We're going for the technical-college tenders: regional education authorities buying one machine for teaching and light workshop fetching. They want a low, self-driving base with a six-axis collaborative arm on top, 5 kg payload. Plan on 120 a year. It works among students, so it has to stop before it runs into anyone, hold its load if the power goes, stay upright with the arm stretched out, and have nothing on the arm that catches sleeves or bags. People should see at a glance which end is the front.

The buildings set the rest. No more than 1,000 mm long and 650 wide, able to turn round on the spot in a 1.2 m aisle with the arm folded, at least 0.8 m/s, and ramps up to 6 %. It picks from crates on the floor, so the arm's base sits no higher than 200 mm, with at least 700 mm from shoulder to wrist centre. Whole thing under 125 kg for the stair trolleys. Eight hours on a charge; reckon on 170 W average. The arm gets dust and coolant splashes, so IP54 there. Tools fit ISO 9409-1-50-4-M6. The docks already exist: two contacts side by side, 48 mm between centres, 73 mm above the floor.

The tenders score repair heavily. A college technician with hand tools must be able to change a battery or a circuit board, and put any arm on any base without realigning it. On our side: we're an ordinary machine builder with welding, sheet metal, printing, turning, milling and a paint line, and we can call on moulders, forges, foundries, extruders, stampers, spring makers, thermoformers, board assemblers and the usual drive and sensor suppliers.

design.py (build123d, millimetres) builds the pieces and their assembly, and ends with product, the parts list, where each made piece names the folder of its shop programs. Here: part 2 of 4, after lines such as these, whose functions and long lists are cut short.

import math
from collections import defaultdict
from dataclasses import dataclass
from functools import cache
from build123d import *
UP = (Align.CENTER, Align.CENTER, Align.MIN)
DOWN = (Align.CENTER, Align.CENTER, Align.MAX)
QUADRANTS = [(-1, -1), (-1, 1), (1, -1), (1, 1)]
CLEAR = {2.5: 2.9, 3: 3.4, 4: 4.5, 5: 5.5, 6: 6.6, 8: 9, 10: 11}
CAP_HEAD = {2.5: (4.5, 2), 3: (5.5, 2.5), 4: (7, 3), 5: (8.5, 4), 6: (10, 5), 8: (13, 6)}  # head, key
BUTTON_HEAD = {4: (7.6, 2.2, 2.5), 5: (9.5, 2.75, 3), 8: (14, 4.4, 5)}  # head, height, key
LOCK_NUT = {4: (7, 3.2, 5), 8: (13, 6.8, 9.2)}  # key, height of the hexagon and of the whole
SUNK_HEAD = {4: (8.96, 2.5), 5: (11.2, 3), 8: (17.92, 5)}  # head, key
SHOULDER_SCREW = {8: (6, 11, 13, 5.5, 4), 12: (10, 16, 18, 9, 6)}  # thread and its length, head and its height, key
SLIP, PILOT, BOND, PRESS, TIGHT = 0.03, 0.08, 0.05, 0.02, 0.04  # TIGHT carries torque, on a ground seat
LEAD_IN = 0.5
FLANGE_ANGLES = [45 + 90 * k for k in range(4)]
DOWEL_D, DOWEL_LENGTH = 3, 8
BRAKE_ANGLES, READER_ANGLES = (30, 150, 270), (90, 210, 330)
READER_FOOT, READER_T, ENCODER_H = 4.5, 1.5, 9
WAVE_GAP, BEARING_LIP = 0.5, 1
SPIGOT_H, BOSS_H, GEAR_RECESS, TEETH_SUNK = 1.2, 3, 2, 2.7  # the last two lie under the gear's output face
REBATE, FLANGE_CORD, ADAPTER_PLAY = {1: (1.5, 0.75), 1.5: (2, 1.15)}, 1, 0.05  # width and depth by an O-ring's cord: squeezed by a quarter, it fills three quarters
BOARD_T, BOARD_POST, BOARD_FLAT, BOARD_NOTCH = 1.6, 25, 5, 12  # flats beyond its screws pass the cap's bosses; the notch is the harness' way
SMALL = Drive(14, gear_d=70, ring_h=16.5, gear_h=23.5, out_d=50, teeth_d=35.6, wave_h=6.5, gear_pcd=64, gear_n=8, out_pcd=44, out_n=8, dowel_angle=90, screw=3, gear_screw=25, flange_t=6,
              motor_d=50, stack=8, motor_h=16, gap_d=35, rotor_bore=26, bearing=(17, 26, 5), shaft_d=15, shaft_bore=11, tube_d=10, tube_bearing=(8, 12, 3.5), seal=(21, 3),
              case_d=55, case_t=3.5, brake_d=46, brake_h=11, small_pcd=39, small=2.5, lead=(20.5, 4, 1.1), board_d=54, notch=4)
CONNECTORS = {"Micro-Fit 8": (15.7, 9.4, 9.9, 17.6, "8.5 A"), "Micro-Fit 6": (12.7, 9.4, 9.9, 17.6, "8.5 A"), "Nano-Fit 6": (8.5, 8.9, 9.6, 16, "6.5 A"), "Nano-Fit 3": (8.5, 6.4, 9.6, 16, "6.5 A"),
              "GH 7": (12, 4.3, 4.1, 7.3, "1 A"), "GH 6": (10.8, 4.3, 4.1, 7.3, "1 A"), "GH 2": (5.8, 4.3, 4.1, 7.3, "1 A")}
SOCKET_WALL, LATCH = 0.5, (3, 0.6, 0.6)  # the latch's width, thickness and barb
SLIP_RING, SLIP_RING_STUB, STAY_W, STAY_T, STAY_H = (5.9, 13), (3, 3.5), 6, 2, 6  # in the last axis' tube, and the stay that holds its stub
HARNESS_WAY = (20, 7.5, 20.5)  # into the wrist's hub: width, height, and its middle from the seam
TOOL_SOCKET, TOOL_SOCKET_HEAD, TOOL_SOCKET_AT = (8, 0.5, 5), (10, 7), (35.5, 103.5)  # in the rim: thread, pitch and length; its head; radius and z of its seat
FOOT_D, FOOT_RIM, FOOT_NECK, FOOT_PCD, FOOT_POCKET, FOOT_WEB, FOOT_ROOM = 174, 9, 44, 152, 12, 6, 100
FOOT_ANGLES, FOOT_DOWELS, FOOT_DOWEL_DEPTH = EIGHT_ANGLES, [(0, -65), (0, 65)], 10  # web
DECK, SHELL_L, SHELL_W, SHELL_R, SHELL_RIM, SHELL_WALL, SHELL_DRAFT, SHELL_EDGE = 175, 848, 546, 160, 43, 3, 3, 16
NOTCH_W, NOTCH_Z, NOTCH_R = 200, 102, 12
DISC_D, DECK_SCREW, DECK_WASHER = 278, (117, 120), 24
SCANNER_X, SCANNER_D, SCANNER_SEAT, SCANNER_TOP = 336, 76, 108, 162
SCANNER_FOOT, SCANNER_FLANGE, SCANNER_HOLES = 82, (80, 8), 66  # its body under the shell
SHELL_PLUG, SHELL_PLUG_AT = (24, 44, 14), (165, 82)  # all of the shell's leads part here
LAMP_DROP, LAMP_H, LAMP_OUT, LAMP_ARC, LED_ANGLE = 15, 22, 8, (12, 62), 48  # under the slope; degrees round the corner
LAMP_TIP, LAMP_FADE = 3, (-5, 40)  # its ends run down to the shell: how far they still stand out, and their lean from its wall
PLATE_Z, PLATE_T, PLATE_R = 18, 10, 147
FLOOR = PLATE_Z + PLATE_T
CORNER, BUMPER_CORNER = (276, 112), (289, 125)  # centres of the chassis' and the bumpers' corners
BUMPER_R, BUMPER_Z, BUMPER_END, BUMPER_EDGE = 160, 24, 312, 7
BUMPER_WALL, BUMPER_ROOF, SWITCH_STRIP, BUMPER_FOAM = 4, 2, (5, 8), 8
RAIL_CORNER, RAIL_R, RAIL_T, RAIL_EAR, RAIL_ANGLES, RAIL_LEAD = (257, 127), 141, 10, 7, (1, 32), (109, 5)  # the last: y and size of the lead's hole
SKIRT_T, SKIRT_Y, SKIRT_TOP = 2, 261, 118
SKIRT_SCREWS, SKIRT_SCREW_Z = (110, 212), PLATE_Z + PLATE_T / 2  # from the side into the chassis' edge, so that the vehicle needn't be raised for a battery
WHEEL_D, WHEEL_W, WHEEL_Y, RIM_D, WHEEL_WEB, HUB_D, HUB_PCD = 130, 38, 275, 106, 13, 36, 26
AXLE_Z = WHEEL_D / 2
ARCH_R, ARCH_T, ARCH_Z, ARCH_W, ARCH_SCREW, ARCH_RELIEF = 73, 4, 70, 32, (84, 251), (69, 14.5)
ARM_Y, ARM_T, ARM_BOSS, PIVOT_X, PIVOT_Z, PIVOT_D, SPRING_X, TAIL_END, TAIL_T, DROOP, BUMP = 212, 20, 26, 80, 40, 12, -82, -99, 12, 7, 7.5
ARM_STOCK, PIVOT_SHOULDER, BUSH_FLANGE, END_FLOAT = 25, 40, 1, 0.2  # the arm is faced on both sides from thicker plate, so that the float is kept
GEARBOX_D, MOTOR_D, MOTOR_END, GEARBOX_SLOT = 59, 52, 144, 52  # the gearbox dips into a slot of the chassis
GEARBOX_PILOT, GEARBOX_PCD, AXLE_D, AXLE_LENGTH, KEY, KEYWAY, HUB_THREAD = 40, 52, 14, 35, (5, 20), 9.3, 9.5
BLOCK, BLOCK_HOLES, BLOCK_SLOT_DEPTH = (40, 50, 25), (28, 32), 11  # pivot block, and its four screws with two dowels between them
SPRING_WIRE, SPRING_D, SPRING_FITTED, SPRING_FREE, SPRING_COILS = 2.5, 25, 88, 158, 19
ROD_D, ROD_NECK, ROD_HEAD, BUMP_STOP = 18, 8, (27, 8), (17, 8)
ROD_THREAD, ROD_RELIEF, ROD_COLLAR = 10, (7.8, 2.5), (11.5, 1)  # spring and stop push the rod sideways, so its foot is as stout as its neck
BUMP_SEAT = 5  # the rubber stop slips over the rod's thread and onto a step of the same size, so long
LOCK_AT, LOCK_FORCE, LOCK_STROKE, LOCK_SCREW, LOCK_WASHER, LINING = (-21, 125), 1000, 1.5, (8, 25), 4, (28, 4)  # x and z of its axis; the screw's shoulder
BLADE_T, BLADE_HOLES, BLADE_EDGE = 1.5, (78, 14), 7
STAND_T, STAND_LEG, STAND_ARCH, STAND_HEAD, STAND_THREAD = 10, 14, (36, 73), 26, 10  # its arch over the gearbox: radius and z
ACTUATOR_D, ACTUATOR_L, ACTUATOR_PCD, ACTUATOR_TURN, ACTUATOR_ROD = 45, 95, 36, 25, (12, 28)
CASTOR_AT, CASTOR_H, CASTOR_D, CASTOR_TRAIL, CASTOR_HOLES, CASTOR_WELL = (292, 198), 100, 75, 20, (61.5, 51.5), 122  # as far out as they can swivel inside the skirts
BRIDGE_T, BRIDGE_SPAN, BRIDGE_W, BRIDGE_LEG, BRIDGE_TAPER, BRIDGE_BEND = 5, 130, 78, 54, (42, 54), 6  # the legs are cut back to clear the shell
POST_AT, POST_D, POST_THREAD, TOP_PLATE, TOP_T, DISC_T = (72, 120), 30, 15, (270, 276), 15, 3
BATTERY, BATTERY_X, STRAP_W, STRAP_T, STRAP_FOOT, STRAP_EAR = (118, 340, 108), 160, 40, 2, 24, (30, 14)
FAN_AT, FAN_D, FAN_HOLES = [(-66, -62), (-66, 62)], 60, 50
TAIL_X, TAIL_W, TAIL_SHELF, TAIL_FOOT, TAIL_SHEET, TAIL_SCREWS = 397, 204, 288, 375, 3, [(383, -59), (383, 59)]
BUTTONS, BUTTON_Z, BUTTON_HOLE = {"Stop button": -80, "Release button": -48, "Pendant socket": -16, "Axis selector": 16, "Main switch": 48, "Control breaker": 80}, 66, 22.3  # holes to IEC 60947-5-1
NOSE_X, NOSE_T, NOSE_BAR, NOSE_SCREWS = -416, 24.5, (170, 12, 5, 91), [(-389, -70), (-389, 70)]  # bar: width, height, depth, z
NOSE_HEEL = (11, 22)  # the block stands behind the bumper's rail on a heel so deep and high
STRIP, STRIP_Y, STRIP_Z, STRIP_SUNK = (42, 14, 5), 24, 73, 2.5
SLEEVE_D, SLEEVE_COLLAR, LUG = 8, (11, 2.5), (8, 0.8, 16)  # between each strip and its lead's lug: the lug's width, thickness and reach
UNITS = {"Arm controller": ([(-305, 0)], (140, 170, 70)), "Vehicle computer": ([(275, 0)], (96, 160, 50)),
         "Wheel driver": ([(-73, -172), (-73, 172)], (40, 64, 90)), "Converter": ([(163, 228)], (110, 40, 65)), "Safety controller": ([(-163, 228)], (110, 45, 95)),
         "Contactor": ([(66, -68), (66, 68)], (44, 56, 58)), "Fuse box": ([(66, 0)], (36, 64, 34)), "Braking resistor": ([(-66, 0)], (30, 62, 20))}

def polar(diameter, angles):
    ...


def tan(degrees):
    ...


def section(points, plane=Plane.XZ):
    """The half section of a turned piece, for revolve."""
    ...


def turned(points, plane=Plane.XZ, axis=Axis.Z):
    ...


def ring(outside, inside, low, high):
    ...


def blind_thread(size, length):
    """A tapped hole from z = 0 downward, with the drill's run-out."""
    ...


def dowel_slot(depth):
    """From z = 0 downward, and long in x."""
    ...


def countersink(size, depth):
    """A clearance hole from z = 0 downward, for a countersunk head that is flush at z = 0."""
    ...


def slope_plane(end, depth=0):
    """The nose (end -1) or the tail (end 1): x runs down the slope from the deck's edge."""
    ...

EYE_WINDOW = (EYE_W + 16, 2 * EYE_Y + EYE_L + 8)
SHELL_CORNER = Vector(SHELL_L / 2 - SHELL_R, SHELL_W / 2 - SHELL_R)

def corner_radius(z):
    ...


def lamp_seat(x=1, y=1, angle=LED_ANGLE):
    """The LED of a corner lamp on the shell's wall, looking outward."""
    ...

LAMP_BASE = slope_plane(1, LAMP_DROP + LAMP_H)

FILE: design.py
@cache
def lens():
    """A lens that follows the slope round the shell's corner."""
    low, high = 60, 150
    with BuildPart() as part:
        with BuildSketch(Pos(SHELL_CORNER) * Rot(0, 0, LAMP_ARC[0]) * Plane.XZ.location):
            Polygon((corner_radius(low) + 0.2, low), (corner_radius(low) + LAMP_OUT, low), (corner_radius(high) + LAMP_OUT, high), (corner_radius(high) + 0.2, high), align=None)
        revolve(axis=Axis(SHELL_CORNER, (0, 0, 1)), revolution_arc=LAMP_ARC[1] - LAMP_ARC[0])
        split(bisect_by=slope_plane(1, LAMP_DROP), keep=Keep.BOTTOM)
        split(bisect_by=slope_plane(1, LAMP_DROP + LAMP_H), keep=Keep.TOP)
        fillet(part.edges().filter_by(lambda e: e.length > 100).sort_by(lambda e: (e @ 0.5 - SHELL_CORNER).dot(lamp_seat().z_dir))[-2:], 5)
        fillet(part.edges().filter_by(lambda e: e.length > 100).sort_by(lambda e: (e @ 0.5 - SHELL_CORNER).dot(lamp_seat().z_dir))[:2], 0.8)
        for angle, lean in zip(LAMP_ARC, LAMP_FADE):
            end = lamp_seat(angle=angle).offset(LAMP_TIP)
            split(bisect_by=Plane(end.origin, z_dir=end.z_dir.rotate(Axis.Z, lean)), keep=Keep.BOTTOM)
        with Locations(lamp_seat()):
            Cylinder(2.6, 11, mode=Mode.SUBTRACT)
    return part.part


def make_right_lamp():
    """It stands on its lower face."""
    with BuildPart() as part:
        add(LAMP_BASE.to_local_coords(lens()))
    return part.part


def make_left_lamp():
    with BuildPart() as part:
        add(mirror(make_right_lamp(), Plane.XZ, mode=Mode.PRIVATE))
    return part.part


def round_the_end(radius, start, corner=BUMPER_CORNER):
    """The plan of one end of the vehicle, beyond x = start, with that radius about the corners."""
    x, y = corner
    with BuildSketch(mode=Mode.PRIVATE) as sketch:
        RectangleRounded(2 * (x + radius), 2 * (y + radius), radius)
        split(bisect_by=Plane.YZ.offset(start))
    return sketch.sketch


def behind_rail(out=0, start=0):
    """The plan inside the rail's back, or inside a line so much further out."""
    return round_the_end(RAIL_R + out, start, RAIL_CORNER)


RAIL_EARS = [(RAIL_CORNER[0] + x, side * (RAIL_CORNER[1] + y), side * angle) for angle in RAIL_ANGLES for x, y in polar(2 * (RAIL_R - RAIL_EAR), [angle]) for side in (-1, 1)]
RAIL_SCREWS = [ear[:2] for ear in RAIL_EARS]
RAIL_BACK = RAIL_CORNER[0] + RAIL_R
RAIL_HOLE = Pos(RAIL_BACK, RAIL_LEAD[0], FLOOR + RAIL_T / 2) * Rot(0, 90, 0)


def rail_outline():
    with BuildSketch(mode=Mode.PRIVATE) as sketch:
        for x, y, angle in RAIL_EARS:
            with Locations(Pos(x, y) * Rot(0, 0, angle)):
                Circle(RAIL_EAR)
                Rectangle(RAIL_EAR + 2, 2 * RAIL_EAR, align=(Align.MIN, Align.CENTER))
        add(behind_rail(RAIL_T, BUMPER_END + BUMPER_WALL) - behind_rail())
    return sketch.sketch


@cache
def make_bumper_rail():
    """Screwed on the chassis: it carries the rubber, and the switch strip is squeezed against its face"""
    with BuildPart() as part:
        extrude(Pos(0, 0, FLOOR) * rail_outline(), RAIL_T)
        with Locations(*[(x, y, FLOOR) for x, y in RAIL_SCREWS]):
            Hole(CLEAR[5] / 2)
        with Locations(RAIL_HOLE):
            Cylinder(RAIL_LEAD[1] / 2, RAIL_T, align=UP, mode=Mode.SUBTRACT)
    return part.part


def bumper_body(wall, top, back, edge):
    """The bumper's outside or its hollow, from the rail's back or face outward."""
    with BuildPart(mode=Mode.PRIVATE) as part:
        with BuildSketch(Plane.XY.offset(BUMPER_Z)):
            RectangleRounded(2 * (BUMPER_CORNER[0] + BUMPER_R - wall), 2 * (BUMPER_CORNER[1] + BUMPER_R - wall), BUMPER_R - wall)
        extrude(amount=top - BUMPER_Z)
        fillet(part.edges().group_by(Axis.Z)[-1], edge)
        split(bisect_by=Plane.YZ.offset(BUMPER_END + wall))
        extrude(behind_rail(back), SHELL_RIM, mode=Mode.SUBTRACT)
    return part.part


@cache
def bumper_outside():
    return bumper_body(0, SHELL_RIM, 0, BUMPER_EDGE)


@cache
def make_bumper():
    """Vulcanised on top of its rail, and hollow from below: the thin roof folds, so that a push goes through the foam into the switch strip."""
    with BuildPart() as part:
        add(bumper_outside())
        add(bumper_body(BUMPER_WALL, SHELL_RIM - BUMPER_ROOF, RAIL_T, BUMPER_WALL), mode=Mode.SUBTRACT)
        extrude(behind_rail(RAIL_T + 1, BUMPER_END + BUMPER_WALL), FLOOR + RAIL_T, mode=Mode.SUBTRACT)
    return part.part


SKIRT_START = 62


def skirt_outline():
    """Seen from the side."""
    low = PLATE_Z - SKIRT_T
    with BuildSketch(mode=Mode.PRIVATE) as sketch:
        Polygon((SKIRT_START, low), (BUMPER_END - 1, low), (BUMPER_END - 1, SHELL_RIM + 4), (215, SKIRT_TOP - 18), (165, SKIRT_TOP), (SKIRT_START, SKIRT_TOP), align=None)
        with Locations((0, ARCH_Z)):
            Circle(ARCH_R + ARCH_T + 0.5, mode=Mode.SUBTRACT)
    return sketch.sketch


@cache
def make_right_skirt():
    """The flat panel behind the wheel on the +y side, screwed against the chassis' edge."""
    with BuildPart() as part:
        extrude(Plane.XZ.offset(-SKIRT_Y) * skirt_outline(), SKIRT_T, dir=(0, -1, 0))
        with Locations(*[Pos(x, SKIRT_Y, SKIRT_SCREW_Z) * Rot(90, 0, 0) for x in SKIRT_SCREWS]):
            Cylinder(CLEAR[5] / 2, 9, mode=Mode.SUBTRACT)
    return part.part


def make_left_skirt():
    with BuildPart() as part:
        add(mirror(make_right_skirt(), Plane.XZ, mode=Mode.PRIVATE))
    return part.part


def make_wheel_arch():
    """z runs along the axle, from the arch's inner edge outward; its lugs stand on the chassis."""
    lug = SKIRT_Y - SKIRT_T - 1 - (WHEEL_Y - ARCH_W)
    with BuildPart() as part:
        with Locations((0, FLOOR)):
            Box(2 * ARCH_SCREW[0] + 14, 6, lug, align=(Align.CENTER, Align.MIN, Align.MIN))
        with Locations((0, ARCH_Z)):
            Cylinder(ARCH_R + ARCH_T, ARCH_W, align=UP)
            Cylinder(ARCH_R, ARCH_W, align=UP, mode=Mode.SUBTRACT)
        fillet(part.edges().group_by(Axis.Z)[-1], 1.5)
        split(bisect_by=Plane.ZX.offset(FLOOR))
        with Locations((0, ARCH_Z - ARCH_RELIEF[1])):  # its ends taper, and clear the dropped wheel
            Cylinder(ARCH_RELIEF[0], ARCH_W, align=UP, mode=Mode.SUBTRACT)
        with Locations(*[Pos(x * ARCH_SCREW[0], FLOOR, ARCH_SCREW[1] - WHEEL_Y + ARCH_W) * Rot(-90, 0, 0) for x in (-1, 1)]):
            Cylinder(CLEAR[4] / 2, 6, align=UP, mode=Mode.SUBTRACT)
    return part.part


# ---------------------------------------------------------------- a joint drive's own pieces
def case_section(d):
    bore, outside, _ = d.bearing
    seat, step, shell = d.stack_top - d.stack, d.motor_d - (2 if d.motor_d > 60 else 1.6), d.case_d - SLIP
    return [(d.gear_d - 0.5, 0, 0.3), (d.gear_d - 0.5, -d.case_t, 0.3), (shell, -d.case_t), (shell, d.back, LEAD_IN), (outside - 4, d.back), (outside - 4, d.back + BEARING_LIP),
            (outside, d.back + BEARING_LIP), (outside, d.floor, LEAD_IN), (step, d.floor), (step, seat), (d.motor_d + BOND, seat), (d.motor_d + BOND, -d.adapter_t, 0.3),
            (d.adapter_d, -d.adapter_t), (d.adapter_d, 0, 0.3)]


def make_motor_case(d):
    with BuildPart() as part:
        revolve(section(case_section(d)), Axis.Z)
        with Locations(*polar(d.gear_pcd, d.gear_angles)):
            Cylinder(CLEAR[d.screw] / 2, d.case_t, align=DOWN, mode=Mode.SUBTRACT)
        with Locations(Plane.XY.offset(d.floor)):
            with Locations(*polar(d.small_pcd, BRAKE_ANGLES)):
                Cylinder(d.small / 2, d.floor - d.back, align=DOWN, mode=Mode.SUBTRACT)
            with Locations((d.lead[0], 0)):
                Cylinder(d.lead[1] / 2, d.floor - d.back, align=DOWN, mode=Mode.SUBTRACT)
    return part.part


def o_ring_bore(room, cord):
    """The step that an O-ring sits on, in a recess of that diameter."""
    return room - 2 * REBATE[cord][0]


def adapter_section(d):
    """The O-ring in its rim's rebate seals against the gear's face, and holds the plate down on its ledge in the case."""
    _, outside, width = d.bearing
    low, rim, pilot = -d.adapter_t, d.adapter_d - SLIP, d.pilot_d - SLIP
    top, seat = low + width + 1.5, outside - PRESS / 2
    step, floor = o_ring_bore(d.adapter_d, d.adapter_cord), -REBATE[d.adapter_cord][1]
    return [(rim, low, 0.3), (rim, floor), (step, floor), (step, -ADAPTER_PLAY), (pilot, -ADAPTER_PLAY), (pilot, SPIGOT_H, 0.3), (outside + 5, SPIGOT_H), (outside + 5, top, LEAD_IN),
            (outside - 3, top), (outside - 3, low + width), (seat, low + width), (seat, low, LEAD_IN)]


def make_adapter_plate(d):
    with BuildPart() as part:
        revolve(section(adapter_section(d)), Axis.Z)
    return part.part


def shaft_seats(d):
    """What is ground: diameter, from and to, for seal and wave generator, the two bearings, and the brake."""
    journal, end, wave = d.bearing[0] + 0.01, d.shaft_d + TIGHT, d.teeth_end - d.wave_h
    return [(end, wave, d.seal_floor - 0.7), (journal, -d.adapter_t, wave), (journal, d.back - 1, d.floor), (end, d.shaft_end, d.back - 1)]


def shaft_section(d, stock=0):
    (end, wave, front), (journal, _, _), _, (_, rear, _) = [(size + stock, low, high) for size, low, high in shaft_seats(d)]
    shoulder, seat = d.bearing[0] + 2.5, d.rotor_bore - SLIP
    top, low = d.stack_top + 2, d.stack_top - d.stack - 2
    bore, floor = d.tube_bearing[1] + SLIP / 2, rear + d.tube_bearing[2] + 0.5  # the tube's bearing floats in it
    return [(d.shaft_bore, front), (end, front, LEAD_IN), (end, wave), (journal, wave, 0.3), (journal, -d.adapter_t), (shoulder, -d.adapter_t), (shoulder, top + 1.5), (d.rotor_bore + 3, top + 1.5),
            (d.rotor_bore + 3, top), (seat, top), (seat, low, LEAD_IN), (shoulder, low), (shoulder, d.floor), (journal, d.floor), (journal, d.back - 1, 0.3), (end, d.back - 1), (end, rear, 0.3),
            (bore, rear, 0.3), (bore, floor), (d.shaft_bore, floor)]


def make_motor_shaft(d):
    with BuildPart() as part:
        revolve(section(shaft_section(d)), Axis.Z)
    return part.part


def flange_section(d):
    """The O-ring in its spigot's rebate seals on the floor of the gear's recess, inside the screws' circle."""
    low, rim, spigot = d.gear_h - GEAR_RECESS + 0.1, d.flange_d - PILOT, d.recess_d - SLIP
    step, roof = o_ring_bore(d.recess_d, FLANGE_CORD), d.gear_h - GEAR_RECESS + REBATE[FLANGE_CORD][1]
    return [(rim, d.face, LEAD_IN), (rim, d.gear_h), (spigot, d.gear_h), (spigot, roof, 0.3), (step, roof), (step, low), (d.seal[0], low, 0.3), (d.seal[0], d.seal_floor), (d.tube_bearing[0], d.seal_floor),
            (d.tube_bearing[0], d.face + BOSS_H, 0.3), (d.boss_d, d.face + BOSS_H, LEAD_IN), (d.boss_d, d.face)]


def make_output_flange(d):
    with BuildPart() as part:
        revolve(section(flange_section(d)), Axis.Z)
        with Locations(Plane.XY.offset(d.face)):
            with Locations(*polar(d.out_pcd, d.out_angles)):
                Hole(CLEAR[d.screw] / 2)
            with Locations(*polar(d.out_pcd, FLANGE_ANGLES)):
                CounterBoreHole(CLEAR[d.screw] / 2, d.screw, d.screw + 0.4)
            with Locations(*polar(d.out_pcd, [d.dowel_angle])):
                Hole((DOWEL_D - PRESS) / 2)
    return part.part


def tube_section(d):
    """Pressed into the flange up to one shoulder; the other shoulder places its bearing, and with it the output's ring."""
    journal, seat, front, shoulder = d.tube_bearing[0] + 0.005, d.tube_bearing[0] + TIGHT, d.face + BOSS_H, d.shaft_end + d.tube_bearing[2]
    return [(d.tube_bore, d.rear, 0.4), (journal, d.rear, 0.3), (journal, shoulder), (d.tube_d, shoulder), (d.tube_d, d.seal_floor), (seat, d.seal_floor), (seat, front, 0.3), (d.tube_bore, front, 0.4)]


def make_cable_tube(d):
    """Carries the harness through the drive, and the output's angle back to the encoder."""
    with BuildPart() as part:
        revolve(section(tube_section(d)), Axis.Z)
    return part.part


def make_slip_ring_stay():
    """Bridges the output's ring between two of the reader's screws, whose heads bear on z = 0."""
    feet = polar(SMALL.small_pcd, READER_ANGLES[1:])
    with BuildPart() as part:
        with BuildSketch():
            Circle(STAY_W * 0.75)
            for x, y in feet:
                SlotCenterPoint((x / 2, y / 2), (x, y), STAY_W)
        extrude(amount=STAY_T)
        Hole((SLIP_RING_STUB[0] + 0.2) / 2)
        with Locations(*feet):
            Cylinder(STAY_W / 2 + 0.5, STAY_H, align=UP)
            Hole(CLEAR[SMALL.small] / 2)
    return part.part


def board_outline(d):
    with BuildSketch(mode=Mode.PRIVATE) as sketch:
        Circle(d.board_d / 2)
        with Locations((0, -d.board_d / 2)):
            RectangleRounded(BOARD_NOTCH, 2 * d.notch, 3, mode=Mode.SUBTRACT)
        RegularPolygon(d.small_pcd / 2 + BOARD_FLAT, 3, major_radius=False, rotation=READER_ANGLES[0] + 180, mode=Mode.INTERSECT)
    return sketch.sketch


def make_drive_board(d):
    """The bridges lie on top, toward the drive, and the sockets hang from z = 0."""
    with BuildPart() as part:
        extrude(board_outline(d), BOARD_T)
        with Locations(*polar(d.small_pcd, READER_ANGLES)):
            Hole((d.small + 0.2) / 2)
    return part.part


# ---------------------------------------------------------------- a joint drive's bought parts
def make_gear_flexspline(d):
    """The hat with the crossed roller bearing's outer ring."""
    cup, inner = d.teeth_d - 2, d.out_d + 0.6
    with BuildPart() as part:
        revolve(section([(d.pilot_d, 0), (d.gear_d, 0, 0.3), (d.gear_d, d.ring_h, 0.3), (inner, d.ring_h), (inner, 3), (d.teeth_d, 3), (d.teeth_d, d.teeth_end), (cup, d.teeth_end), (cup, 1.5), (d.pilot_d, 1.5)]), Axis.Z)
        with Locations(*polar(d.gear_pcd, d.gear_angles)):
            Hole(CLEAR[d.screw] / 2)
    return part.part


def make_gear_output(d):
    """The circular spline with the crossed roller bearing's inner ring."""
    with BuildPart() as part:
        revolve(section([(d.teeth_d + 0.4, 3.3), (d.out_d, 3.3), (d.out_d, d.gear_h, 0.3), (d.recess_d, d.gear_h), (d.recess_d, d.gear_h - GEAR_RECESS), (d.teeth_d + 0.4, d.gear_h - GEAR_RECESS)]), Axis.Z)
        with Locations(*[(x, y, d.gear_h) for x, y in polar(d.out_pcd, d.out_angles + FLANGE_ANGLES)]):
            Hole(d.screw / 2, 10)
    return part.part


def make_wave_generator(d):
    top, race = d.teeth_end, d.teeth_d - 2.3
    return turned([(d.shaft_d, top - d.wave_h), (race, top - d.wave_h), (race, top), (race - 2, top), (race - 2, top - 1), (race - 7, top - 1), (race - 7, top), (d.shaft_d, top)])


def make_stator(d):
    low, tall = d.stack_top - d.stack, (d.motor_h - d.stack) / 2
    outer, inner = d.motor_d - (4.4 if d.motor_d > 60 else 3.6), d.gap_d + 2.6
    with BuildPart() as part:
        revolve(section([(d.gap_d, low), (inner, low), (inner, low - tall, 1), (outer, low - tall, 1), (outer, low), (d.motor_d, low), (d.motor_d, d.stack_top), (outer, d.stack_top),
                         (outer, d.stack_top + tall, 1), (inner, d.stack_top + tall, 1), (inner, d.stack_top), (d.gap_d, d.stack_top)]), Axis.Z)
        with Locations((0, 0, low)):
            with PolarLocations(d.gap_d / 2, 18):  # mouths of the slots
                Box(2, 1.2, d.stack, align=UP, mode=Mode.SUBTRACT)
    return part.part


def make_rotor(d):
    with BuildPart() as part:
        add(ring(d.gap_d - 1.2, d.rotor_bore, d.stack_top - d.stack - 2, d.stack_top + 2))
        with PolarLocations(d.gap_d / 2 - 0.6, 20):  # between the magnets
            Box(4, 0.5, 80, mode=Mode.SUBTRACT)
    return part.part


def make_bearing_ring(sizes, outer):
    """The balls are drawn as a band on the inner ring, in the outer ring's groove."""
    bore, outside, width = sizes
    play = 0.05 if outer else 0
    land, groove = bore + 0.45 * (outside - bore) + 8 * play, bore + 0.8 * (outside - bore) + 2 * play
    race = [(land, 0), (land, width / 4 - play), (groove, width / 4 - play), (groove, 3 * width / 4 + play), (land, 3 * width / 4 + play), (land, width)]
    return turned([*race, (outside if outer else bore, width), (outside if outer else bore, 0)])


def make_o_ring(bore, cord):
    with BuildPart() as part:
        Torus((bore + cord) / 2, cord / 2)
    return part.part


def lead_notch(d):
    with BuildSketch(mode=Mode.PRIVATE) as sketch:
        with Locations((d.lead[0] + 5, 0)):
            SlotCenterToCenter(10, d.lead[1] + 1)
    return sketch.sketch


def make_brake_magnet(d):
    """Coil, springs, armature and counter plate, with a notch for the motor's leads."""
    hub, disc = d.shaft_d + 7, d.small_pcd - 5
    with BuildPart() as part:
        revolve(section([(hub, d.back), (d.brake_d, d.back), (d.brake_d, d.brake_end, 0.3), (hub, d.brake_end), (hub, d.back - 4.7), (disc, d.back - 4.7), (disc, d.back - 1.8), (hub, d.back - 1.8)]), Axis.Z)
        with Locations(*polar(d.small_pcd, BRAKE_ANGLES)):
            Hole(CLEAR[d.small] / 2)
        with Locations(*[(x, y, d.brake_end) for x, y in polar(d.small_pcd, READER_ANGLES)]):
            Cylinder(d.small / 2, 6, align=UP, mode=Mode.SUBTRACT)
        extrude(lead_notch(d), -70, mode=Mode.SUBTRACT)
    return part.part


def make_brake_disc(d):
    hub, disc = d.shaft_d + 6, d.small_pcd - 6
    return turned([(d.shaft_d, d.back - 1), (hub, d.back - 1), (hub, d.back - 2), (disc, d.back - 2), (disc, d.back - 4.5), (hub, d.back - 4.5), (hub, d.brake_end + 1), (d.shaft_d, d.brake_end + 1)])


def make_encoder_reader(d):
    """Stands between the motor's ring and the output's ring, and reads both."""
    with BuildPart() as part:
        add(ring(d.small_pcd + 2 * d.small + 1, d.tube_d + 2, d.reader_end, d.reader_end + READER_T))
        with Locations(*[(x, y, d.reader_end) for x, y in polar(d.small_pcd, READER_ANGLES)]):
            Cylinder(d.small, READER_FOOT + READER_T, align=UP)
            Hole(CLEAR[d.small] / 2)
        extrude(lead_notch(d), -70, mode=Mode.SUBTRACT)
    return part.part


def make_motor_ring(d):
    """Its collar keeps the brake's hub against the shaft's shoulder."""
    bore, collar, rim, end = d.shaft_d + TIGHT + BOND, d.shaft_d + 5, d.small_pcd - 9, d.brake_end
    return turned([(bore, d.shaft_end), (rim, d.shaft_end), (rim, end - 1), (collar, end - 1), (collar, end + 1), (bore, end + 1)])


def make_output_ring(d):
    """Its hub stops on the tube's bearing, which sets its gap to the reader."""
    bore, hub, rim, track = d.tube_bearing[0] + SLIP, d.tube_bearing[0] + 1.6, d.small_pcd - 14, d.reader_end - 0.5
    return turned([(bore, d.rear), (rim, d.rear), (rim, track), (hub, track), (hub, d.shaft_end), (bore, d.shaft_end)])


def connector_sizes(kind):
    """The body's middle and width beside the latch, which lies toward +y, and the height at which the latch catches."""
    _, wide, high, *_ = CONNECTORS[kind]
    aside = LATCH[1] + LATCH[2]
    return -aside / 2, wide - aside, high - 2


def make_socket(kind):
    (long, _, high, *_), (middle, body, catch) = CONNECTORS[kind], connector_sizes(kind)
    side = middle + body / 2
    with BuildPart() as part:
        with Locations((0, middle)):
            Box(long, body, high, align=UP)
        with Locations((0, middle, 1)):
            Box(long - 2 * SOCKET_WALL, body - 2 * SOCKET_WALL, high, align=UP, mode=Mode.SUBTRACT)
        with BuildSketch(Plane.YZ):
            Polygon((side, catch), (side + LATCH[2], catch), (side, high), align=None)
        extrude(amount=LATCH[0] / 2, both=True)
    return part.part


def make_plug(kind):
    """As it sits in its socket."""
    (long, wide, high, mated, _), (middle, body, catch) = CONNECTORS[kind], connector_sizes(kind)
    side, arm = middle + body / 2, wide / 2 - LATCH[1]
    with BuildPart() as part:
        with Locations((0, middle, high)):
            Box(long, body, mated - high, align=UP)
            Box(long - 2 * SOCKET_WALL - 0.1, body - 2 * SOCKET_WALL - 0.1, high - 1.2, align=DOWN)
        with BuildSketch(Plane.YZ):
            Polygon((side, mated), (side, mated - 0.8), (arm, mated - 0.8), (arm, catch), (side, catch), (arm, catch - 1), (wide / 2, catch - 1), (wide / 2, mated), align=None)
        extrude(amount=LATCH[0] / 2, both=True)
    return part.part


def make_slip_ring():
    with BuildPart() as part:
        Cylinder(SLIP_RING[0] / 2, SLIP_RING[1], align=UP)
        Cylinder((SLIP_RING_STUB[0] + 0.1) / 2, 6, align=UP, mode=Mode.SUBTRACT)
    return part.part


def make_slip_ring_stub():
    return turned([(0, -SLIP_RING_STUB[1]), (SLIP_RING_STUB[0], -SLIP_RING_STUB[1], 0.3), (SLIP_RING_STUB[0], 5.9), (0, 5.9)])


CASTORS = [(x * CASTOR_AT[0], y * CASTOR_AT[1]) for x, y in QUADRANTS]
CASTOR_BOLTS = [(x * CASTOR_HOLES[0] / 2, y * CASTOR_HOLES[1] / 2) for x, y in QUADRANTS]
POSTS = [(x * POST_AT[0], y * POST_AT[1]) for x, y in QUADRANTS]
DECK_SCREWS = [(x * DECK_SCREW[0], y * DECK_SCREW[1]) for x, y in QUADRANTS]
TOP_Z = DECK - DISC_T - TOP_T
BLOCK_FACE, PIVOT_SEAT = ARM_Y - BUSH_FLANGE - END_FLOAT / 2, PIVOT_SHOULDER - ARM_T - 2 * BUSH_FLANGE - END_FLOAT
STAND_FACE = ARM_Y - BLADE_T - LINING[1]
STAND_FEET = [(side * (STAND_ARCH[0] + STAND_LEG / 2), STAND_FACE - STAND_T / 2) for side in (-1, 1)]
BLOCK_SCREWS = [(x * BLOCK_HOLES[0] / 2, (y * BLOCK_HOLES[1] - BLOCK[1]) / 2) for x, y in QUADRANTS]
BLOCK_DOWELS = [(x * BLOCK_HOLES[0] / 2, -BLOCK[1] / 2) for x in (-1, 1)]
CHASSIS_DOWELS = [(PIVOT_X + x, side * (BLOCK_FACE + y)) for x, y in BLOCK_DOWELS for side in (-1, 1)]
STRAP_SCREW = BATTERY[1] / 2 + STRAP_T + 15
SCANNER_SCREWS = [(SCANNER_X + x * SCANNER_HOLES / 2, y * SCANNER_HOLES / 2) for x, y in QUADRANTS]
FAN_SCREWS = [(x * FAN_HOLES / 2, y * FAN_HOLES / 2) for x, y in QUADRANTS]


def unit_screws(size):
    """Two screws across the diagonal of a bought unit, or on the middle line of a narrow one."""
    return [tuple(way * (side / 2 - 15 if side > 50 else 0) for side in size[:2]) for way in (-1, 1)]


def chassis_holes():
    """Places of the drilled holes, by the screw that passes them, and of the tapped ones, by their thread."""
    both = lambda points: [(x, side * y) for x, y in points for side in (-1, 1)]
    passing = {8: POSTS, 5: both(STAND_FEET), 4: TAIL_SCREWS + NOSE_SCREWS + [(x + u, y + v) for places, size in UNITS.values() for x, y in places for u, v in unit_screws(size)]}
    tapped = {ROD_THREAD: both([(SPRING_X, ARM_Y + ARM_T / 2)]), 6: both([(PIVOT_X + x, BLOCK_FACE + y) for x, y in BLOCK_SCREWS]),
              5: both([(end * BATTERY_X, STRAP_SCREW) for end in (-1, 1)]) + [(end * x, y) for end in (-1, 1) for x, y in RAIL_SCREWS],
              4: both([(end * ARCH_SCREW[0], ARCH_SCREW[1]) for end in (-1, 1)]) + [(x + u, y + v) for x, y in FAN_AT for u, v in FAN_SCREWS]}
    return passing, tapped


def chassis_outline():
    with BuildSketch(mode=Mode.PRIVATE) as sketch:
        RectangleRounded(2 * (CORNER[0] + PLATE_R), 2 * (CORNER[1] + PLATE_R), PLATE_R)
        with Locations((0, -WHEEL_Y), (0, WHEEL_Y)):
            RectangleRounded(WHEEL_D + 4, 2 * WHEEL_W + 6, 5, mode=Mode.SUBTRACT)
            RectangleRounded(GEARBOX_SLOT, 2 * (WHEEL_Y - MOTOR_END) + 8, 5, mode=Mode.SUBTRACT)
        with Locations(*CASTORS):
            Circle(CASTOR_WELL / 2, mode=Mode.SUBTRACT)
        with Locations(*[(x * (CASTOR_AT[0] + 4), y * (CASTOR_AT[1] + CASTOR_WELL / 2)) for x, y in QUADRANTS]):  # each well is open to the rim
            Rectangle(CASTOR_D, CASTOR_D, mode=Mode.SUBTRACT)
        with Locations(*FAN_AT):
            Circle(FAN_D / 2 - 3, mode=Mode.SUBTRACT)
    return sketch.sketch

def make_chassis():
    with BuildPart() as part:
        extrude(Pos(0, 0, PLATE_Z) * chassis_outline(), PLATE_T)
        passing, tapped = chassis_holes()
        for diameter, places in [(CLEAR[size], p) for size, p in passing.items()] + [*tapped.items(), (6 - PRESS, CHASSIS_DOWELS)]:
            with Locations(*places):
                Cylinder(diameter / 2, FLOOR, align=UP, mode=Mode.SUBTRACT)
        with Locations(*[Pos(end * x, side * (SKIRT_Y - SKIRT_T), SKIRT_SCREW_Z) * Rot(-90 * side, 0, 0) for end, side in QUADRANTS for x in SKIRT_SCREWS]):
            add(blind_thread(5, 10 - SKIRT_T), mode=Mode.SUBTRACT)
    return part.part


def folded(corners, thickness, radius, plane):
    """The section of a bent sheet along its middle line, with one inside radius."""
    with BuildSketch(plane, mode=Mode.PRIVATE) as sketch:
        with BuildLine() as middle:
            FilletPolyline(*corners, radius=radius + thickness / 2)
        trace(middle.line, thickness)
    return plane * sketch.sketch_local


BRIDGE = [(x * (BRIDGE_SPAN + BRIDGE_T) / 2, z) for x, z in ((-1, FLOOR - CASTOR_H), (-1, BRIDGE_T / 2), (1, BRIDGE_T / 2), (1, FLOOR - CASTOR_H))]


def bridge_outline(length):
    """Seen from above, or with the flat's length in the flat; +y is the vehicle's side."""
    (start, end), side, leg = BRIDGE_TAPER, BRIDGE_W / 2, BRIDGE_LEG - BRIDGE_W / 2
    half = [(length / 2, -side), (length / 2, leg), (end, leg), (start, side)]
    with BuildSketch(mode=Mode.PRIVATE) as sketch:
        Polygon(*half, *[(-x, y) for x, y in half[::-1]], align=None)
    return sketch.sketch


def make_castor_bridge():
    """Welded over a castor's well; z = 0 is the castor's seat."""
    with BuildPart() as part:
        extrude(folded(BRIDGE, BRIDGE_T, BRIDGE_BEND, Plane.XZ), BRIDGE_W / 2, both=True)
        extrude(bridge_outline(2 * BRIDGE_SPAN), CASTOR_H, both=True, mode=Mode.INTERSECT)
        with Locations(*CASTOR_BOLTS):
            Hole(CLEAR[8] / 2)
    return part.part


STRAP_SIDE, STRAP_TOP, STRAP_END, EAR_SIDE = (BATTERY[1] + STRAP_T) / 2 + 0.5, BATTERY[2] + STRAP_T / 2, BATTERY[1] / 2 + STRAP_T + STRAP_FOOT, (BATTERY[0] + STRAP_T) / 2 + 0.5
STRAP = [(-STRAP_END, STRAP_T / 2), (-STRAP_SIDE, STRAP_T / 2), (-STRAP_SIDE, STRAP_TOP), (STRAP_SIDE, STRAP_TOP), (STRAP_SIDE, STRAP_T / 2), (STRAP_END, STRAP_T / 2)]
EARS = [(-EAR_SIDE, STRAP_TOP - STRAP_EAR[1]), (-EAR_SIDE, STRAP_TOP), (EAR_SIDE, STRAP_TOP), (EAR_SIDE, STRAP_TOP - STRAP_EAR[1])]


def make_battery_strap():
    """Its legs and its two ears hold the battery on all four sides."""
    with BuildPart() as part:
        extrude(folded(STRAP, STRAP_T, STRAP_T, Plane.YZ), STRAP_W / 2, both=True)
        extrude(folded(EARS, STRAP_T, STRAP_T, Plane.XZ), STRAP_EAR[0] / 2, both=True)
        with Locations((0, -STRAP_SCREW), (0, STRAP_SCREW)):
            Hole(CLEAR[5] / 2)
    return part.part


TAIL = [(TAIL_FOOT, FLOOR + TAIL_SHEET / 2), (TAIL_X - TAIL_SHEET / 2, FLOOR + TAIL_SHEET / 2), (TAIL_X - TAIL_SHEET / 2, SCANNER_SEAT - TAIL_SHEET / 2), (TAIL_SHELF, SCANNER_SEAT - TAIL_SHEET / 2)]


def make_tail_bracket():
    """Carries the buttons on its wall and the scanner in its shelf."""
    (_, low), _, (wall, high), _ = TAIL
    with BuildPart() as part:
        extrude(folded(TAIL, TAIL_SHEET, TAIL_SHEET, Plane.XZ), TAIL_W / 2, both=True)
        with Locations(*[(x, y, low) for x, y in TAIL_SCREWS]):
            Cylinder(CLEAR[4] / 2, 9, mode=Mode.SUBTRACT)
        with Locations(Plane.XY.offset(high)):
            with Locations(*SCANNER_SCREWS):
                Cylinder(CLEAR[4] / 2, 9, mode=Mode.SUBTRACT)
            with Locations((SCANNER_X, 0)):
                Cylinder(SCANNER_D / 2 + 0.5, 9, mode=Mode.SUBTRACT)
        with Locations(*[Pos(wall, y, BUTTON_Z) * Rot(0, 90, 0) for y in BUTTONS.values()]):
            Cylinder(BUTTON_HOLE / 2, 9, mode=Mode.SUBTRACT)
    return part.part


POST = [(0, 0), (POST_D, 0, 1), (POST_D, TOP_Z - FLOOR, 1), (0, TOP_Z - FLOOR)]


def make_post():
    with BuildPart() as part:
        revolve(section(POST), Axis.Z)
        with Locations(Pos(0, 0, TOP_Z - FLOOR), Rot(180, 0, 0)):
            add(blind_thread(8, POST_THREAD), mode=Mode.SUBTRACT)
    return part.part


def arm_plate_outline():
    with BuildSketch(mode=Mode.PRIVATE) as sketch:
        RectangleRounded(*TOP_PLATE, 20)
        Circle(FOOT_ROOM / 2 - 10, mode=Mode.SUBTRACT)
    return sketch.sketch


def make_arm_plate():
    with BuildPart() as part:
        extrude(arm_plate_outline(), TOP_T)
        with Locations(Plane.XY.offset(TOP_T)):
            for diameter, places in ((6, polar(FOOT_PCD, FOOT_ANGLES)), (4, DECK_SCREWS), (6 - PRESS, FOOT_DOWELS)):
                with Locations(*places):
                    Hole(diameter / 2)
        with Locations(*[(x, y, TOP_T - 0.2) for x, y in POSTS]):
            add(countersink(8, TOP_T), mode=Mode.SUBTRACT)
    return part.part


def make_deck_disc():
    with BuildPart() as part:
        with BuildSketch():
            Circle(DISC_D / 2)
            Circle(FOOT_ROOM / 2 - 10, mode=Mode.SUBTRACT)
            with Locations(*polar(FOOT_PCD, FOOT_ANGLES), *FOOT_DOWELS):
                Circle(CLEAR[6] / 2, mode=Mode.SUBTRACT)
        extrude(amount=DISC_T)
    return part.part


WASHER = [(CLEAR[4], 0), (DECK_WASHER, 0), (DECK_WASHER, 2, 1), (CLEAR[4], 2)]


def make_deck_washer():
    with BuildPart() as part:
        revolve(section(WASHER), Axis.Z)
    return part.part


# The swing arm's tail lands on the chassis at one end of its swing, and at the other on the rubber stop under the spring rod's shoulder.
TAIL_RISE = round((FLOOR - PIVOT_Z + (PIVOT_X - TAIL_END) * math.sin(math.radians(DROOP))) / math.cos(math.radians(DROOP)), 1)  # of its underside over the pivot
SPRING_Z = PIVOT_Z + TAIL_RISE + TAIL_T
ROD_STOP = round(PIVOT_Z + (SPRING_Z - PIVOT_Z) / math.cos(math.radians(BUMP)) + (PIVOT_X - SPRING_X + BUMP_STOP[0] / 2) * tan(BUMP), 1) + BUMP_STOP[1]
ARM_PIVOT = (PIVOT_X, PIVOT_Z - AXLE_Z)
GEARBOX_SCREWS = polar(GEARBOX_PCD, FLANGE_ANGLES)
BUSH_D, TAIL_HOLE, TAIL_HOLE_X = PIVOT_D + 2, 15, SPRING_X - 1.5  # the hole clears the rod's neck alike at both ends of the swing
BLADE_SCREWS = [(x * BLADE_HOLES[0] / 2, y * BLADE_HOLES[1] / 2) for x, y in QUADRANTS]


def swing_arm_outline():
    (x, y), top, eye = ARM_PIVOT, SPRING_Z - AXLE_Z, PIVOT_Z - FLOOR - 1
    with BuildSketch(mode=Mode.PRIVATE) as sketch:
        Polygon((TAIL_END, top), (TAIL_END, top - TAIL_T), (-42, top - TAIL_T), (-22, -ARM_BOSS), (40, -ARM_BOSS), (x, y - eye + 1), (x, y + eye - 1), (28, ARM_BOSS), (-28, ARM_BOSS), (SPRING_X + 24, top), align=None)
        fillet(sketch.vertices().filter_by(lambda v: TAIL_END + 1 < v.X < x - 1), 10)
        with Locations(ARM_PIVOT):
            Circle(eye)
        fillet(sketch.vertices().filter_by(lambda v: x - eye < v.X < x), 10)
    return sketch.sketch


def make_swing_arm():
    """Its origin is on the axle; both sides use the same piece."""
    with BuildPart() as part:
        extrude(swing_arm_outline(), ARM_T)
        Hole(GEARBOX_PILOT / 2)
        with Locations(*GEARBOX_SCREWS):
            Hole(CLEAR[5] / 2)
        with Locations(ARM_PIVOT):
            Hole(BUSH_D / 2)
        with Locations(*BLADE_SCREWS):
            Hole(2)
        with Locations(Pos(TAIL_HOLE_X, 0, ARM_T / 2) * Rot(90, 0, 0)):
            Hole(TAIL_HOLE / 2)
    return part.part


def lock_blade_outline():
    """About the axle, like the swing arm. It straddles the gearbox, and its slot runs round the pivot."""
    pivot, (wide, high) = Vector(ARM_PIVOT), (size / 2 + BLADE_EDGE for size in BLADE_HOLES)
    lever = Vector(LOCK_AT) - Vector(PIVOT_X, PIVOT_Z)
    first, middle, last = (pivot + lever.rotate(Axis.Z, angle) for angle in (-DROOP - 0.5, 0, BUMP + 0.5))
    path = Edge.make_three_point_arc(first, middle, last)
    with BuildSketch(mode=Mode.PRIVATE) as sketch:
        Polygon((-wide, -high), (wide, -high), (wide, 2 * high), first + Vector(5, 8), last, (-wide, 2 * high), align=None)
        fillet(sketch.vertices().filter_by(lambda v: abs(v.X) > wide - 1), 4)
        SlotArc(path, LINING[0] + 2)
        SlotArc(path, LOCK_SCREW[0] + 2, mode=Mode.SUBTRACT)
        Circle(GEARBOX_D / 2 + 1, mode=Mode.SUBTRACT)
        with Locations(*BLADE_SCREWS):
            Circle(CLEAR[4] / 2, mode=Mode.SUBTRACT)
    return sketch.sketch


def make_lock_blade():
    with BuildPart() as part:
        extrude(lock_blade_outline(), BLADE_T)
    return part.part


ACTUATOR_SCREWS = polar(ACTUATOR_PCD, FLANGE_ANGLES)
STAND_HOLES = [(LOCK_AT[0] + x, LOCK_AT[1] + y) for x, y in polar(ACTUATOR_PCD, [angle + ACTUATOR_TURN for angle in FLANGE_ANGLES])]


def lock_stand_outline(low=FLOOR):
    """Seen from the side: y is the height over the floor."""
    inside, spring = STAND_ARCH
    with BuildSketch(mode=Mode.PRIVATE) as sketch:
        with Locations(LOCK_AT):
            Circle(STAND_HEAD)
        SlotCenterPoint((0, 0), (0, spring), 2 * (inside + STAND_LEG))
        fillet(sketch.vertices().filter_by(lambda v: spring + 1 < v.Y < spring + inside + STAND_LEG), 8)
        SlotCenterPoint((0, 0), (0, spring), 2 * inside, mode=Mode.SUBTRACT)
        split(bisect_by=Plane.ZX.offset(low))
    return sketch.sketch


def make_lock_stand():
    """Bridges the gearbox. Its feet are screwed fast with a 0.2 feeler between lining and blade, so that the open clamp runs free."""
    with BuildPart() as part:
        extrude(lock_stand_outline(), STAND_T)
        with Locations(LOCK_AT):
            Hole(LOCK_SCREW[0] / 2)
        with Locations(*STAND_HOLES):
            Hole(CLEAR[4] / 2)
        with Locations(*[Pos(x, FLOOR, STAND_T / 2) * Rot(90, 0, 0) for x, _ in STAND_FEET]):
            add(blind_thread(5, STAND_THREAD), mode=Mode.SUBTRACT)
    return part.part


LOCK_WASHER_BORE = LOCK_SCREW[0] + 2 * BOND
LOCK_WASHER_SECTION = [(LOCK_WASHER_BORE, 0), (LINING[0], 0), (LINING[0], LOCK_WASHER, 1), (LOCK_WASHER_BORE, LOCK_WASHER)]


def make_lock_washer():
    with BuildPart() as part:
        revolve(section(LOCK_WASHER_SECTION), Axis.Z)
    return part.part


def make_pivot_block():
    """y = 0 is the face that the swing arm runs on."""
    with BuildPart() as part:
        Box(*BLOCK, align=(Align.CENTER, Align.MAX, Align.MIN))
        with Locations(Pos(0, 0, PIVOT_Z - FLOOR) * Rot(-90, 0, 0)):
            Hole(PIVOT_D / 2, PIVOT_SEAT)
            add(blind_thread(10, PIVOT_SEAT + 16), mode=Mode.SUBTRACT)
        with Locations(*BLOCK_SCREWS):
            Hole(CLEAR[6] / 2)
        with Locations(BLOCK_DOWELS[0]):
            Hole(3)
        with Locations(Pos(BLOCK_DOWELS[1]) * Rot(180, 0, 0)):
            add(dowel_slot(BLOCK_SLOT_DEPTH), mode=Mode.SUBTRACT)
    return part.part


ROD_TOP, ROD_CONE = SPRING_Z + SPRING_FITTED, (ROD_COLLAR[0] - ROD_NECK) / 2
SPRING_ROD = [(0, PLATE_Z), (ROD_THREAD, PLATE_Z, 1), (ROD_THREAD, FLOOR - ROD_RELIEF[1]), (ROD_RELIEF[0], FLOOR - ROD_RELIEF[1]), (ROD_RELIEF[0], FLOOR), (ROD_COLLAR[0], FLOOR),
              (ROD_COLLAR[0], FLOOR + ROD_COLLAR[1]), (ROD_NECK, FLOOR + ROD_COLLAR[1] + ROD_CONE), (ROD_NECK, ROD_STOP - BUMP_SEAT), (ROD_THREAD, ROD_STOP - BUMP_SEAT), (ROD_THREAD, ROD_STOP),
              (ROD_D, ROD_STOP), (ROD_D, ROD_TOP), (ROD_HEAD[0], ROD_TOP), (ROD_HEAD[0], ROD_TOP + ROD_HEAD[1], 1), (0, ROD_TOP + ROD_HEAD[1])]


def make_spring_rod():
    with BuildPart() as part:
        revolve(section(SPRING_ROD), Axis.Z)
        with Locations(Pos(0, 0, ROD_TOP + ROD_HEAD[1] / 2) * Rot(0, 90, 0)):  # for a tommy bar
            Hole(2)
    return part.part


def make_wheel_spring():
    with BuildPart() as part:
        Cylinder(SPRING_D / 2, SPRING_FITTED, align=UP)
        Hole(SPRING_D / 2 - SPRING_WIRE)
    return part.part


# Along the axle, z is the distance from the vehicle's middle.
HUB_FACE, WHEEL_IN = WHEEL_Y - WHEEL_WEB + 2, WHEEL_Y - WHEEL_W
HUB_SCREWS = polar(HUB_PCD, [30 + 60 * k for k in range(6)])
HUB = [(AXLE_D, ARM_Y + 4, LEAD_IN), (HUB_D - SLIP, ARM_Y + 4, LEAD_IN), (HUB_D - SLIP, HUB_FACE, LEAD_IN), (AXLE_D, HUB_FACE)]
WHEEL = [(CLEAR[5], HUB_FACE), (HUB_D, HUB_FACE), (HUB_D, HUB_FACE - 2, LEAD_IN), (RIM_D - 12, HUB_FACE - 2), (RIM_D - 12, WHEEL_IN, LEAD_IN), (RIM_D, WHEEL_IN, 1), (RIM_D, WHEEL_Y, 1), (CLEAR[5], WHEEL_Y)]


def make_wheel_hub():
    with BuildPart() as part:
        revolve(section(HUB), Axis.Z)
        with Locations((KEYWAY, 0, ARM_Y)):  # keyway to DIN 6885
            Box(6, KEY[0], WHEEL_Y, align=(Align.MAX, Align.CENTER, Align.MIN), mode=Mode.SUBTRACT)
        with Locations(*[(x, y, HUB_FACE) for x, y in HUB_SCREWS]):
            add(blind_thread(4, HUB_THREAD), mode=Mode.SUBTRACT)
    return part.part


def make_wheel():
    with BuildPart() as part:
        revolve(section(WHEEL), Axis.Z)
        with Locations(Plane.XY.offset(WHEEL_Y)):
            Hole(4.5, 5.4)
            with Locations(*HUB_SCREWS):
                CounterBoreHole(CLEAR[4] / 2, 4, 4.4)
    return part.part


def make_tyre():
    """Stands on z = 0 at the wheel's inner edge."""
    with BuildPart() as part:
        Cylinder(WHEEL_D / 2, WHEEL_W - 1, align=UP)
        fillet(part.edges().filter_by(GeomType.CIRCLE), 3)
        Hole((RIM_D + BOND) / 2)
    return part.part


def make_charging_block():
    """z = 0 is its back above the heel; x is the vehicle's -y, and y points up."""
    wide, high, deep, level = NOSE_BAR
    with BuildPart() as part:
        with Locations((0, FLOOR)):
            Box(NOTCH_W + 8, NOTCH_Z + 3 - FLOOR, NOSE_T, align=(Align.CENTER, Align.MIN, Align.MIN))
            Box(NOTCH_W + 8, NOSE_HEEL[1], NOSE_HEEL[0], align=(Align.CENTER, Align.MIN, Align.MAX))
        with Locations((0, SHELL_RIM + 1, NOSE_X + NOSE_T + RAIL_BACK - 1)):  # it reaches over the bumper
            Box(2 * NOTCH_W, SHELL_RIM, NOSE_T, align=(Align.CENTER, Align.MAX, Align.MIN), mode=Mode.SUBTRACT)
        with BuildSketch(Plane.XY.offset(NOSE_T)):
            with Locations((0, level)):
                SlotOverall(wide, high)
        extrude(amount=deep, taper=15)
        with Locations((-STRIP_Y, STRIP_Z, NOSE_T), (STRIP_Y, STRIP_Z, NOSE_T)):
            Box(STRIP[0] + 1, STRIP[1] + 1, 2 * STRIP_SUNK, mode=Mode.SUBTRACT)
            Hole(SLEEVE_D / 2 + 0.2)
        with Locations(*[Pos(y, FLOOR, NOSE_X + NOSE_T - x) * Rot(90, 0, 0) for x, y in NOSE_SCREWS]):
            Hole(1.65, 18)
    return part.part


SLEEVE = [(CLEAR[4], -SLEEVE_COLLAR[1]), (SLEEVE_COLLAR[0], -SLEEVE_COLLAR[1]), (SLEEVE_COLLAR[0], 0), (SLEEVE_D, 0), (SLEEVE_D, NOSE_T - STRIP_SUNK, 0.3), (CLEAR[4], NOSE_T - STRIP_SUNK)]


def make_charging_sleeve():
    """Takes the current and the screw's force from the lug to the strip, past the block's plastic."""
    with BuildPart() as part:
        revolve(section(SLEEVE), Axis.Z)
    return part.part


def make_charging_strip():
    with BuildPart() as part:
        with BuildSketch():
            RectangleRounded(*STRIP[:2], 2)
            Circle(2, mode=Mode.SUBTRACT)
        extrude(amount=STRIP[2])
    return part.part


# ---------------------------------------------------------------- other bought parts
def make_screw(standard, size, length):
    if standard == "ISO4762":
        (head, key), top = CAP_HEAD[size], size
        outline = [(size, 0), (head, 0), (head, top, 0.1 * size), (0, top)]
    elif standard == "ISO7380":
        head, top, key = BUTTON_HEAD[size]
        outline = [(size, 0), (head, 0), (head, 0.2 * top), (0.8 * head, 0.7 * top), (0.5 * head, top), (0, top)]
    elif standard == "ISO10642":
        (head, key), top = SUNK_HEAD[size], 0
        outline = [(size, (size - head) / 2), (head, 0), (0, 0)]
    else:
        top, key = 0.74 * size, 0.6 * size
        outline = [(size, 0), (1.9 * size, 0), (1.9 * size, top, 1), (0, top)]
    with BuildPart() as part:
        revolve(section([(0, -length), (size, -length, 0.1 * size), *outline]), Axis.Z)
        with BuildSketch(Plane.XY.offset(top)):
            RegularPolygon(key / 2, 6, major_radius=False)
        extrude(amount=-0.4 * size, mode=Mode.SUBTRACT)
    return part.part


def make_lock_nut(size):
    key, hexagon, high = LOCK_NUT[size]
    with BuildPart() as part:
        with BuildSketch():
            RegularPolygon(key / 2, 6, major_radius=False)
        extrude(amount=hexagon)
        Cylinder(0.47 * key, high, align=UP)
        Hole(size / 2)
    return part.part


def make_standoff(size, length, stud):
    with BuildPart() as part:
        with BuildSketch():
            RegularPolygon(CAP_HEAD[size][0] / 2, 6, major_radius=False)
        extrude(amount=length)
        Cylinder(size / 2, stud, align=DOWN)
        with Locations((0, 0, length)):
            Hole(size / 2, 7)
    return part.part


def make_pin(diameter, length):
    return turned([(0, 0), (diameter, 0, 0.1 * diameter), (diameter, length, 0.1 * diameter), (0, length)])


def make_gear_motor_case():
    """A round servo motor with brake and encoder, on a planetary gearbox."""
    with BuildPart() as part:
        add(turned([(0, 12), (MOTOR_D, 12, 2), (MOTOR_D, MOTOR_END), (GEARBOX_D, MOTOR_END), (GEARBOX_D, ARM_Y, 1), (GEARBOX_PILOT - SLIP, ARM_Y),
                    (GEARBOX_PILOT - SLIP, ARM_Y + 3, LEAD_IN), (17.2, ARM_Y + 3), (17.2, ARM_Y - 25), (0, ARM_Y - 25)]))
        with Locations(*[(x, y, ARM_Y) for x, y in GEARBOX_SCREWS]):
            Hole(2.5, 12)
    return part.part


def make_gear_motor_shaft():
    end = ARM_Y + AXLE_LENGTH
    with BuildPart() as part:
        add(turned([(0, ARM_Y - 24.8), (17, ARM_Y - 24.8), (17, ARM_Y + 4), (AXLE_D - 0.01, ARM_Y + 4), (AXLE_D - 0.01, end, LEAD_IN), (5, end), (5, end - 15), (0, end - 15)]))
        with Locations((AXLE_D / 2 - 0.5, 0, end - 5)):
            Box(KEY[0], KEY[0] - SLIP, KEY[1], align=DOWN)
    return part.part


def make_shoulder_screw(size, length):
    """To ISO 7379; the shoulder ends on z = 0."""
    thread, tip, head, high, key = SHOULDER_SCREW[size]
    with BuildPart() as part:
        add(turned([(0, -tip), (thread, -tip, 0.1 * thread), (thread, 0), (size - SLIP, 0), (size - SLIP, length), (head, length), (head, length + high, 1), (0, length + high)]))
        with BuildSketch(Plane.XY.offset(length + high)):
            RegularPolygon(key / 2, 6, major_radius=False)
        extrude(amount=1 - key, mode=Mode.SUBTRACT)
    return part.part


def make_lock_actuator():
    """Its face is z = 0."""
    bore, deep = ACTUATOR_ROD[0] + 0.1, ACTUATOR_ROD[1] + 4
    with BuildPart() as part:
        add(turned([(0, -ACTUATOR_L), (ACTUATOR_D, -ACTUATOR_L, 2), (ACTUATOR_D, 0, LEAD_IN), (bore, 0), (bore, -deep), (0, -deep)]))
        with Locations(*ACTUATOR_SCREWS):
            Hole(2, 9)
    return part.part


def make_lock_actuator_rod():
    """Its end is z = 0."""
    size, long = ACTUATOR_ROD
    return turned([(0, -long), (size, -long), (size, 0, LEAD_IN), (6, 0), (6, -14), (0, -14)])


def make_bush():
    return turned([(PIVOT_D + SLIP, -8), (BUSH_D + PRESS, -8, 0.3), (BUSH_D + PRESS, 0), (20, 0), (20, BUSH_FLANGE), (PIVOT_D + SLIP, BUSH_FLANGE)])


def make_castor_plate():
    with BuildPart() as part:
        with BuildSketch():
            RectangleRounded(77, 67, 6)
            with Locations(*CASTOR_BOLTS):
                Circle(4.1, mode=Mode.SUBTRACT)
        extrude(amount=-2.5)
        add(turned([(0, -2), (50, -2), (50, -8), (12, -8), (12, -14.2), (22, -14.2), (22, -17), (0, -17)]))
    return part.part


def make_castor_fork():
    axle = CASTOR_D / 2 - CASTOR_H
    with BuildPart() as part:
        add(ring(50, 12.2, -14, -8.2))
        for side in (-16, 18.5):
            with BuildSketch(Plane.XZ.offset(side)):
                Polygon((-16, -11), (16, -11), (14, -24), (CASTOR_TRAIL + 11, axle - 9), (CASTOR_TRAIL - 9, axle - 9), (-16, -24), align=None)
            extrude(amount=-2.5)
        with Locations(Pos(CASTOR_TRAIL, 0, axle) * Rot(90, 0, 0)):
            Cylinder(4, 37)
    return part.part


def make_castor_wheel():
    return turned([(8.1, -15.8), (20, -15.8), (20, -12.5), (CASTOR_D, -12.5, 3), (CASTOR_D, 12.5, 3), (20, 12.5), (20, 15.8), (8.1, 15.8)])


def make_unit(size, tapped=True):
    """A boxed unit on z = 0; the smaller ones have ribs and two tapped holes."""
    with BuildPart() as part:
        Box(*size, align=UP)
        fillet(part.edges().group_by(Axis.Z)[-1], 4)
        if tapped:
            with Locations(*unit_screws(size)):
                Cylinder(2, 9, align=UP, mode=Mode.SUBTRACT)
            with Locations((0, 0, size[2] / 2)):
                with GridLocations(10, size[1], int(size[0] / 10) - 1, 2):
                    Box(4, 4, size[2] - 12, mode=Mode.SUBTRACT)
    return part.part


def make_fan():
    with BuildPart() as part:
        with BuildSketch():
            RectangleRounded(FAN_D, FAN_D, 4)
            Circle(FAN_D / 2 - 2, mode=Mode.SUBTRACT)
            Circle(12)
            with PolarLocations(20, 7):
                Rectangle(18, 2, rotation=12)
            with Locations(*FAN_SCREWS):
                Circle(CLEAR[4] / 2, mode=Mode.SUBTRACT)
        extrude(amount=15)
    return part.part


def make_fan_filter():
    """The mesh is drawn as a grid of holes"""
    with BuildPart() as part:
        with BuildSketch():
            RectangleRounded(FAN_D + 6, FAN_D + 6, 4)
            with GridLocations(10, 10, 5, 5):
                Rectangle(9, 9, mode=Mode.SUBTRACT)
        extrude(amount=-1.5)
    return part.part


def make_lug():
    wide, thick, reach = LUG
    with BuildPart() as part:
        with BuildSketch():
            Circle(wide / 2)
            Rectangle(wide / 2, reach / 2, align=(Align.CENTER, Align.MIN))
            Circle(CLEAR[4] / 2, mode=Mode.SUBTRACT)
        extrude(amount=-thick)
        with BuildSketch(Plane.XZ.offset(-reach)):
            with Locations((0, -wide / 4)):
                Circle(wide / 4 + 0.5)
        extrude(amount=reach / 2)
    return part.part


def make_scanner():
    """Its flange stands on z = 0."""
    low, high = SCANNER_FOOT - SCANNER_SEAT, SCANNER_TOP - SCANNER_SEAT
    with BuildPart() as part:
        add(turned([(0, low), (SCANNER_D, low, 2), (SCANNER_D, high - 19), (SCANNER_D - 4, high - 19), (SCANNER_D - 4, high - 17), (SCANNER_D, high - 17), (SCANNER_D - 3, high, 3), (0, high)]))
        with BuildSketch():
            RectangleRounded(SCANNER_FLANGE[0], SCANNER_FLANGE[0], 6)
            with GridLocations(SCANNER_HOLES, SCANNER_HOLES, 2, 2):
                Circle(2, mode=Mode.SUBTRACT)
        extrude(amount=SCANNER_FLANGE[1])
    return part.part


def make_button(head, depth):
    """A 22 mm panel unit; the panel's face is z = 0. Its clip-on contact block is drawn as a round body"""
    outline = {"mushroom": [(16, 8), (16, 15), (30, 15), (30, 24, 4), (0, 24)], "tall mushroom": [(22, 8), (22, 24), (30, 24), (30, 33, 4), (0, 33)], "push": [(20, 8), (20, 11, 1), (0, 11)],
               "guarded": [(26, 8), (26, 18), (22, 18), (22, 8), (20, 8), (20, 11, 1), (0, 11)], "turn": [(0, 8)], "key": [(18, 8), (18, 14, 1), (0, 14)], "capped": [(20, 8), (20, 20, 1), (0, 20)]}[head]
    with BuildPart() as part:
        add(turned([(0, -depth), (20, -depth), (20, -14), (22, -14), (22, 0), (29, 0), (29, 8, 1), *outline]))
        if head == "turn":
            with Locations((0, 0, 8)):
                Box(26, 7, 12, align=UP)
        if head == "key":
            with Locations((0, 0, 4)):
                Box(9, 2, 12, align=UP, mode=Mode.SUBTRACT)
    return part.part


def make_button_nut():
    with BuildPart() as part:
        with BuildSketch():
            RegularPolygon(13.5, 6, major_radius=False)
            Circle(11, mode=Mode.SUBTRACT)
        extrude(amount=-5)
    return part.part


def make_tool_socket():
    (thread, _, length), (head, high) = TOOL_SOCKET, TOOL_SOCKET_HEAD
    with BuildPart() as part:
        add(turned([(0, -length), (thread, -length), (thread, 0), (head, 0), (head, high, LEAD_IN), (0, high)]))
        with Locations(*[(x, y, high) for x, y in polar(4, range(0, 360, 60))]):
            Hole(0.4, 4)
    return part.part


def make_harness_grommet():
    """Lines the way into the wrist's hub"""
    with BuildPart() as part:
        with BuildSketch():
            SlotOverall(*HARNESS_WAY[:2])
            SlotOverall(HARNESS_WAY[0] - 2, HARNESS_WAY[1] - 2, mode=Mode.SUBTRACT)
        extrude(amount=14)
    return part.part


def make_display():
    with BuildPart() as part:
        Box(EYE_WINDOW[0] + 18, EYE_WINDOW[1] + 20, 7, align=DOWN)
    return part.part


def make_lamp_led():
    return turned([(0, -6), (6, -6), (6, 0), (5, 0), (5, 5, 1.5), (0, 5)])


def make_shell_plug():
    """Both halves as one body"""
    with BuildPart() as part:
        Box(*SHELL_PLUG, align=DOWN)
        fillet(part.edges().filter_by(Axis.Z), 2)
    return part.part
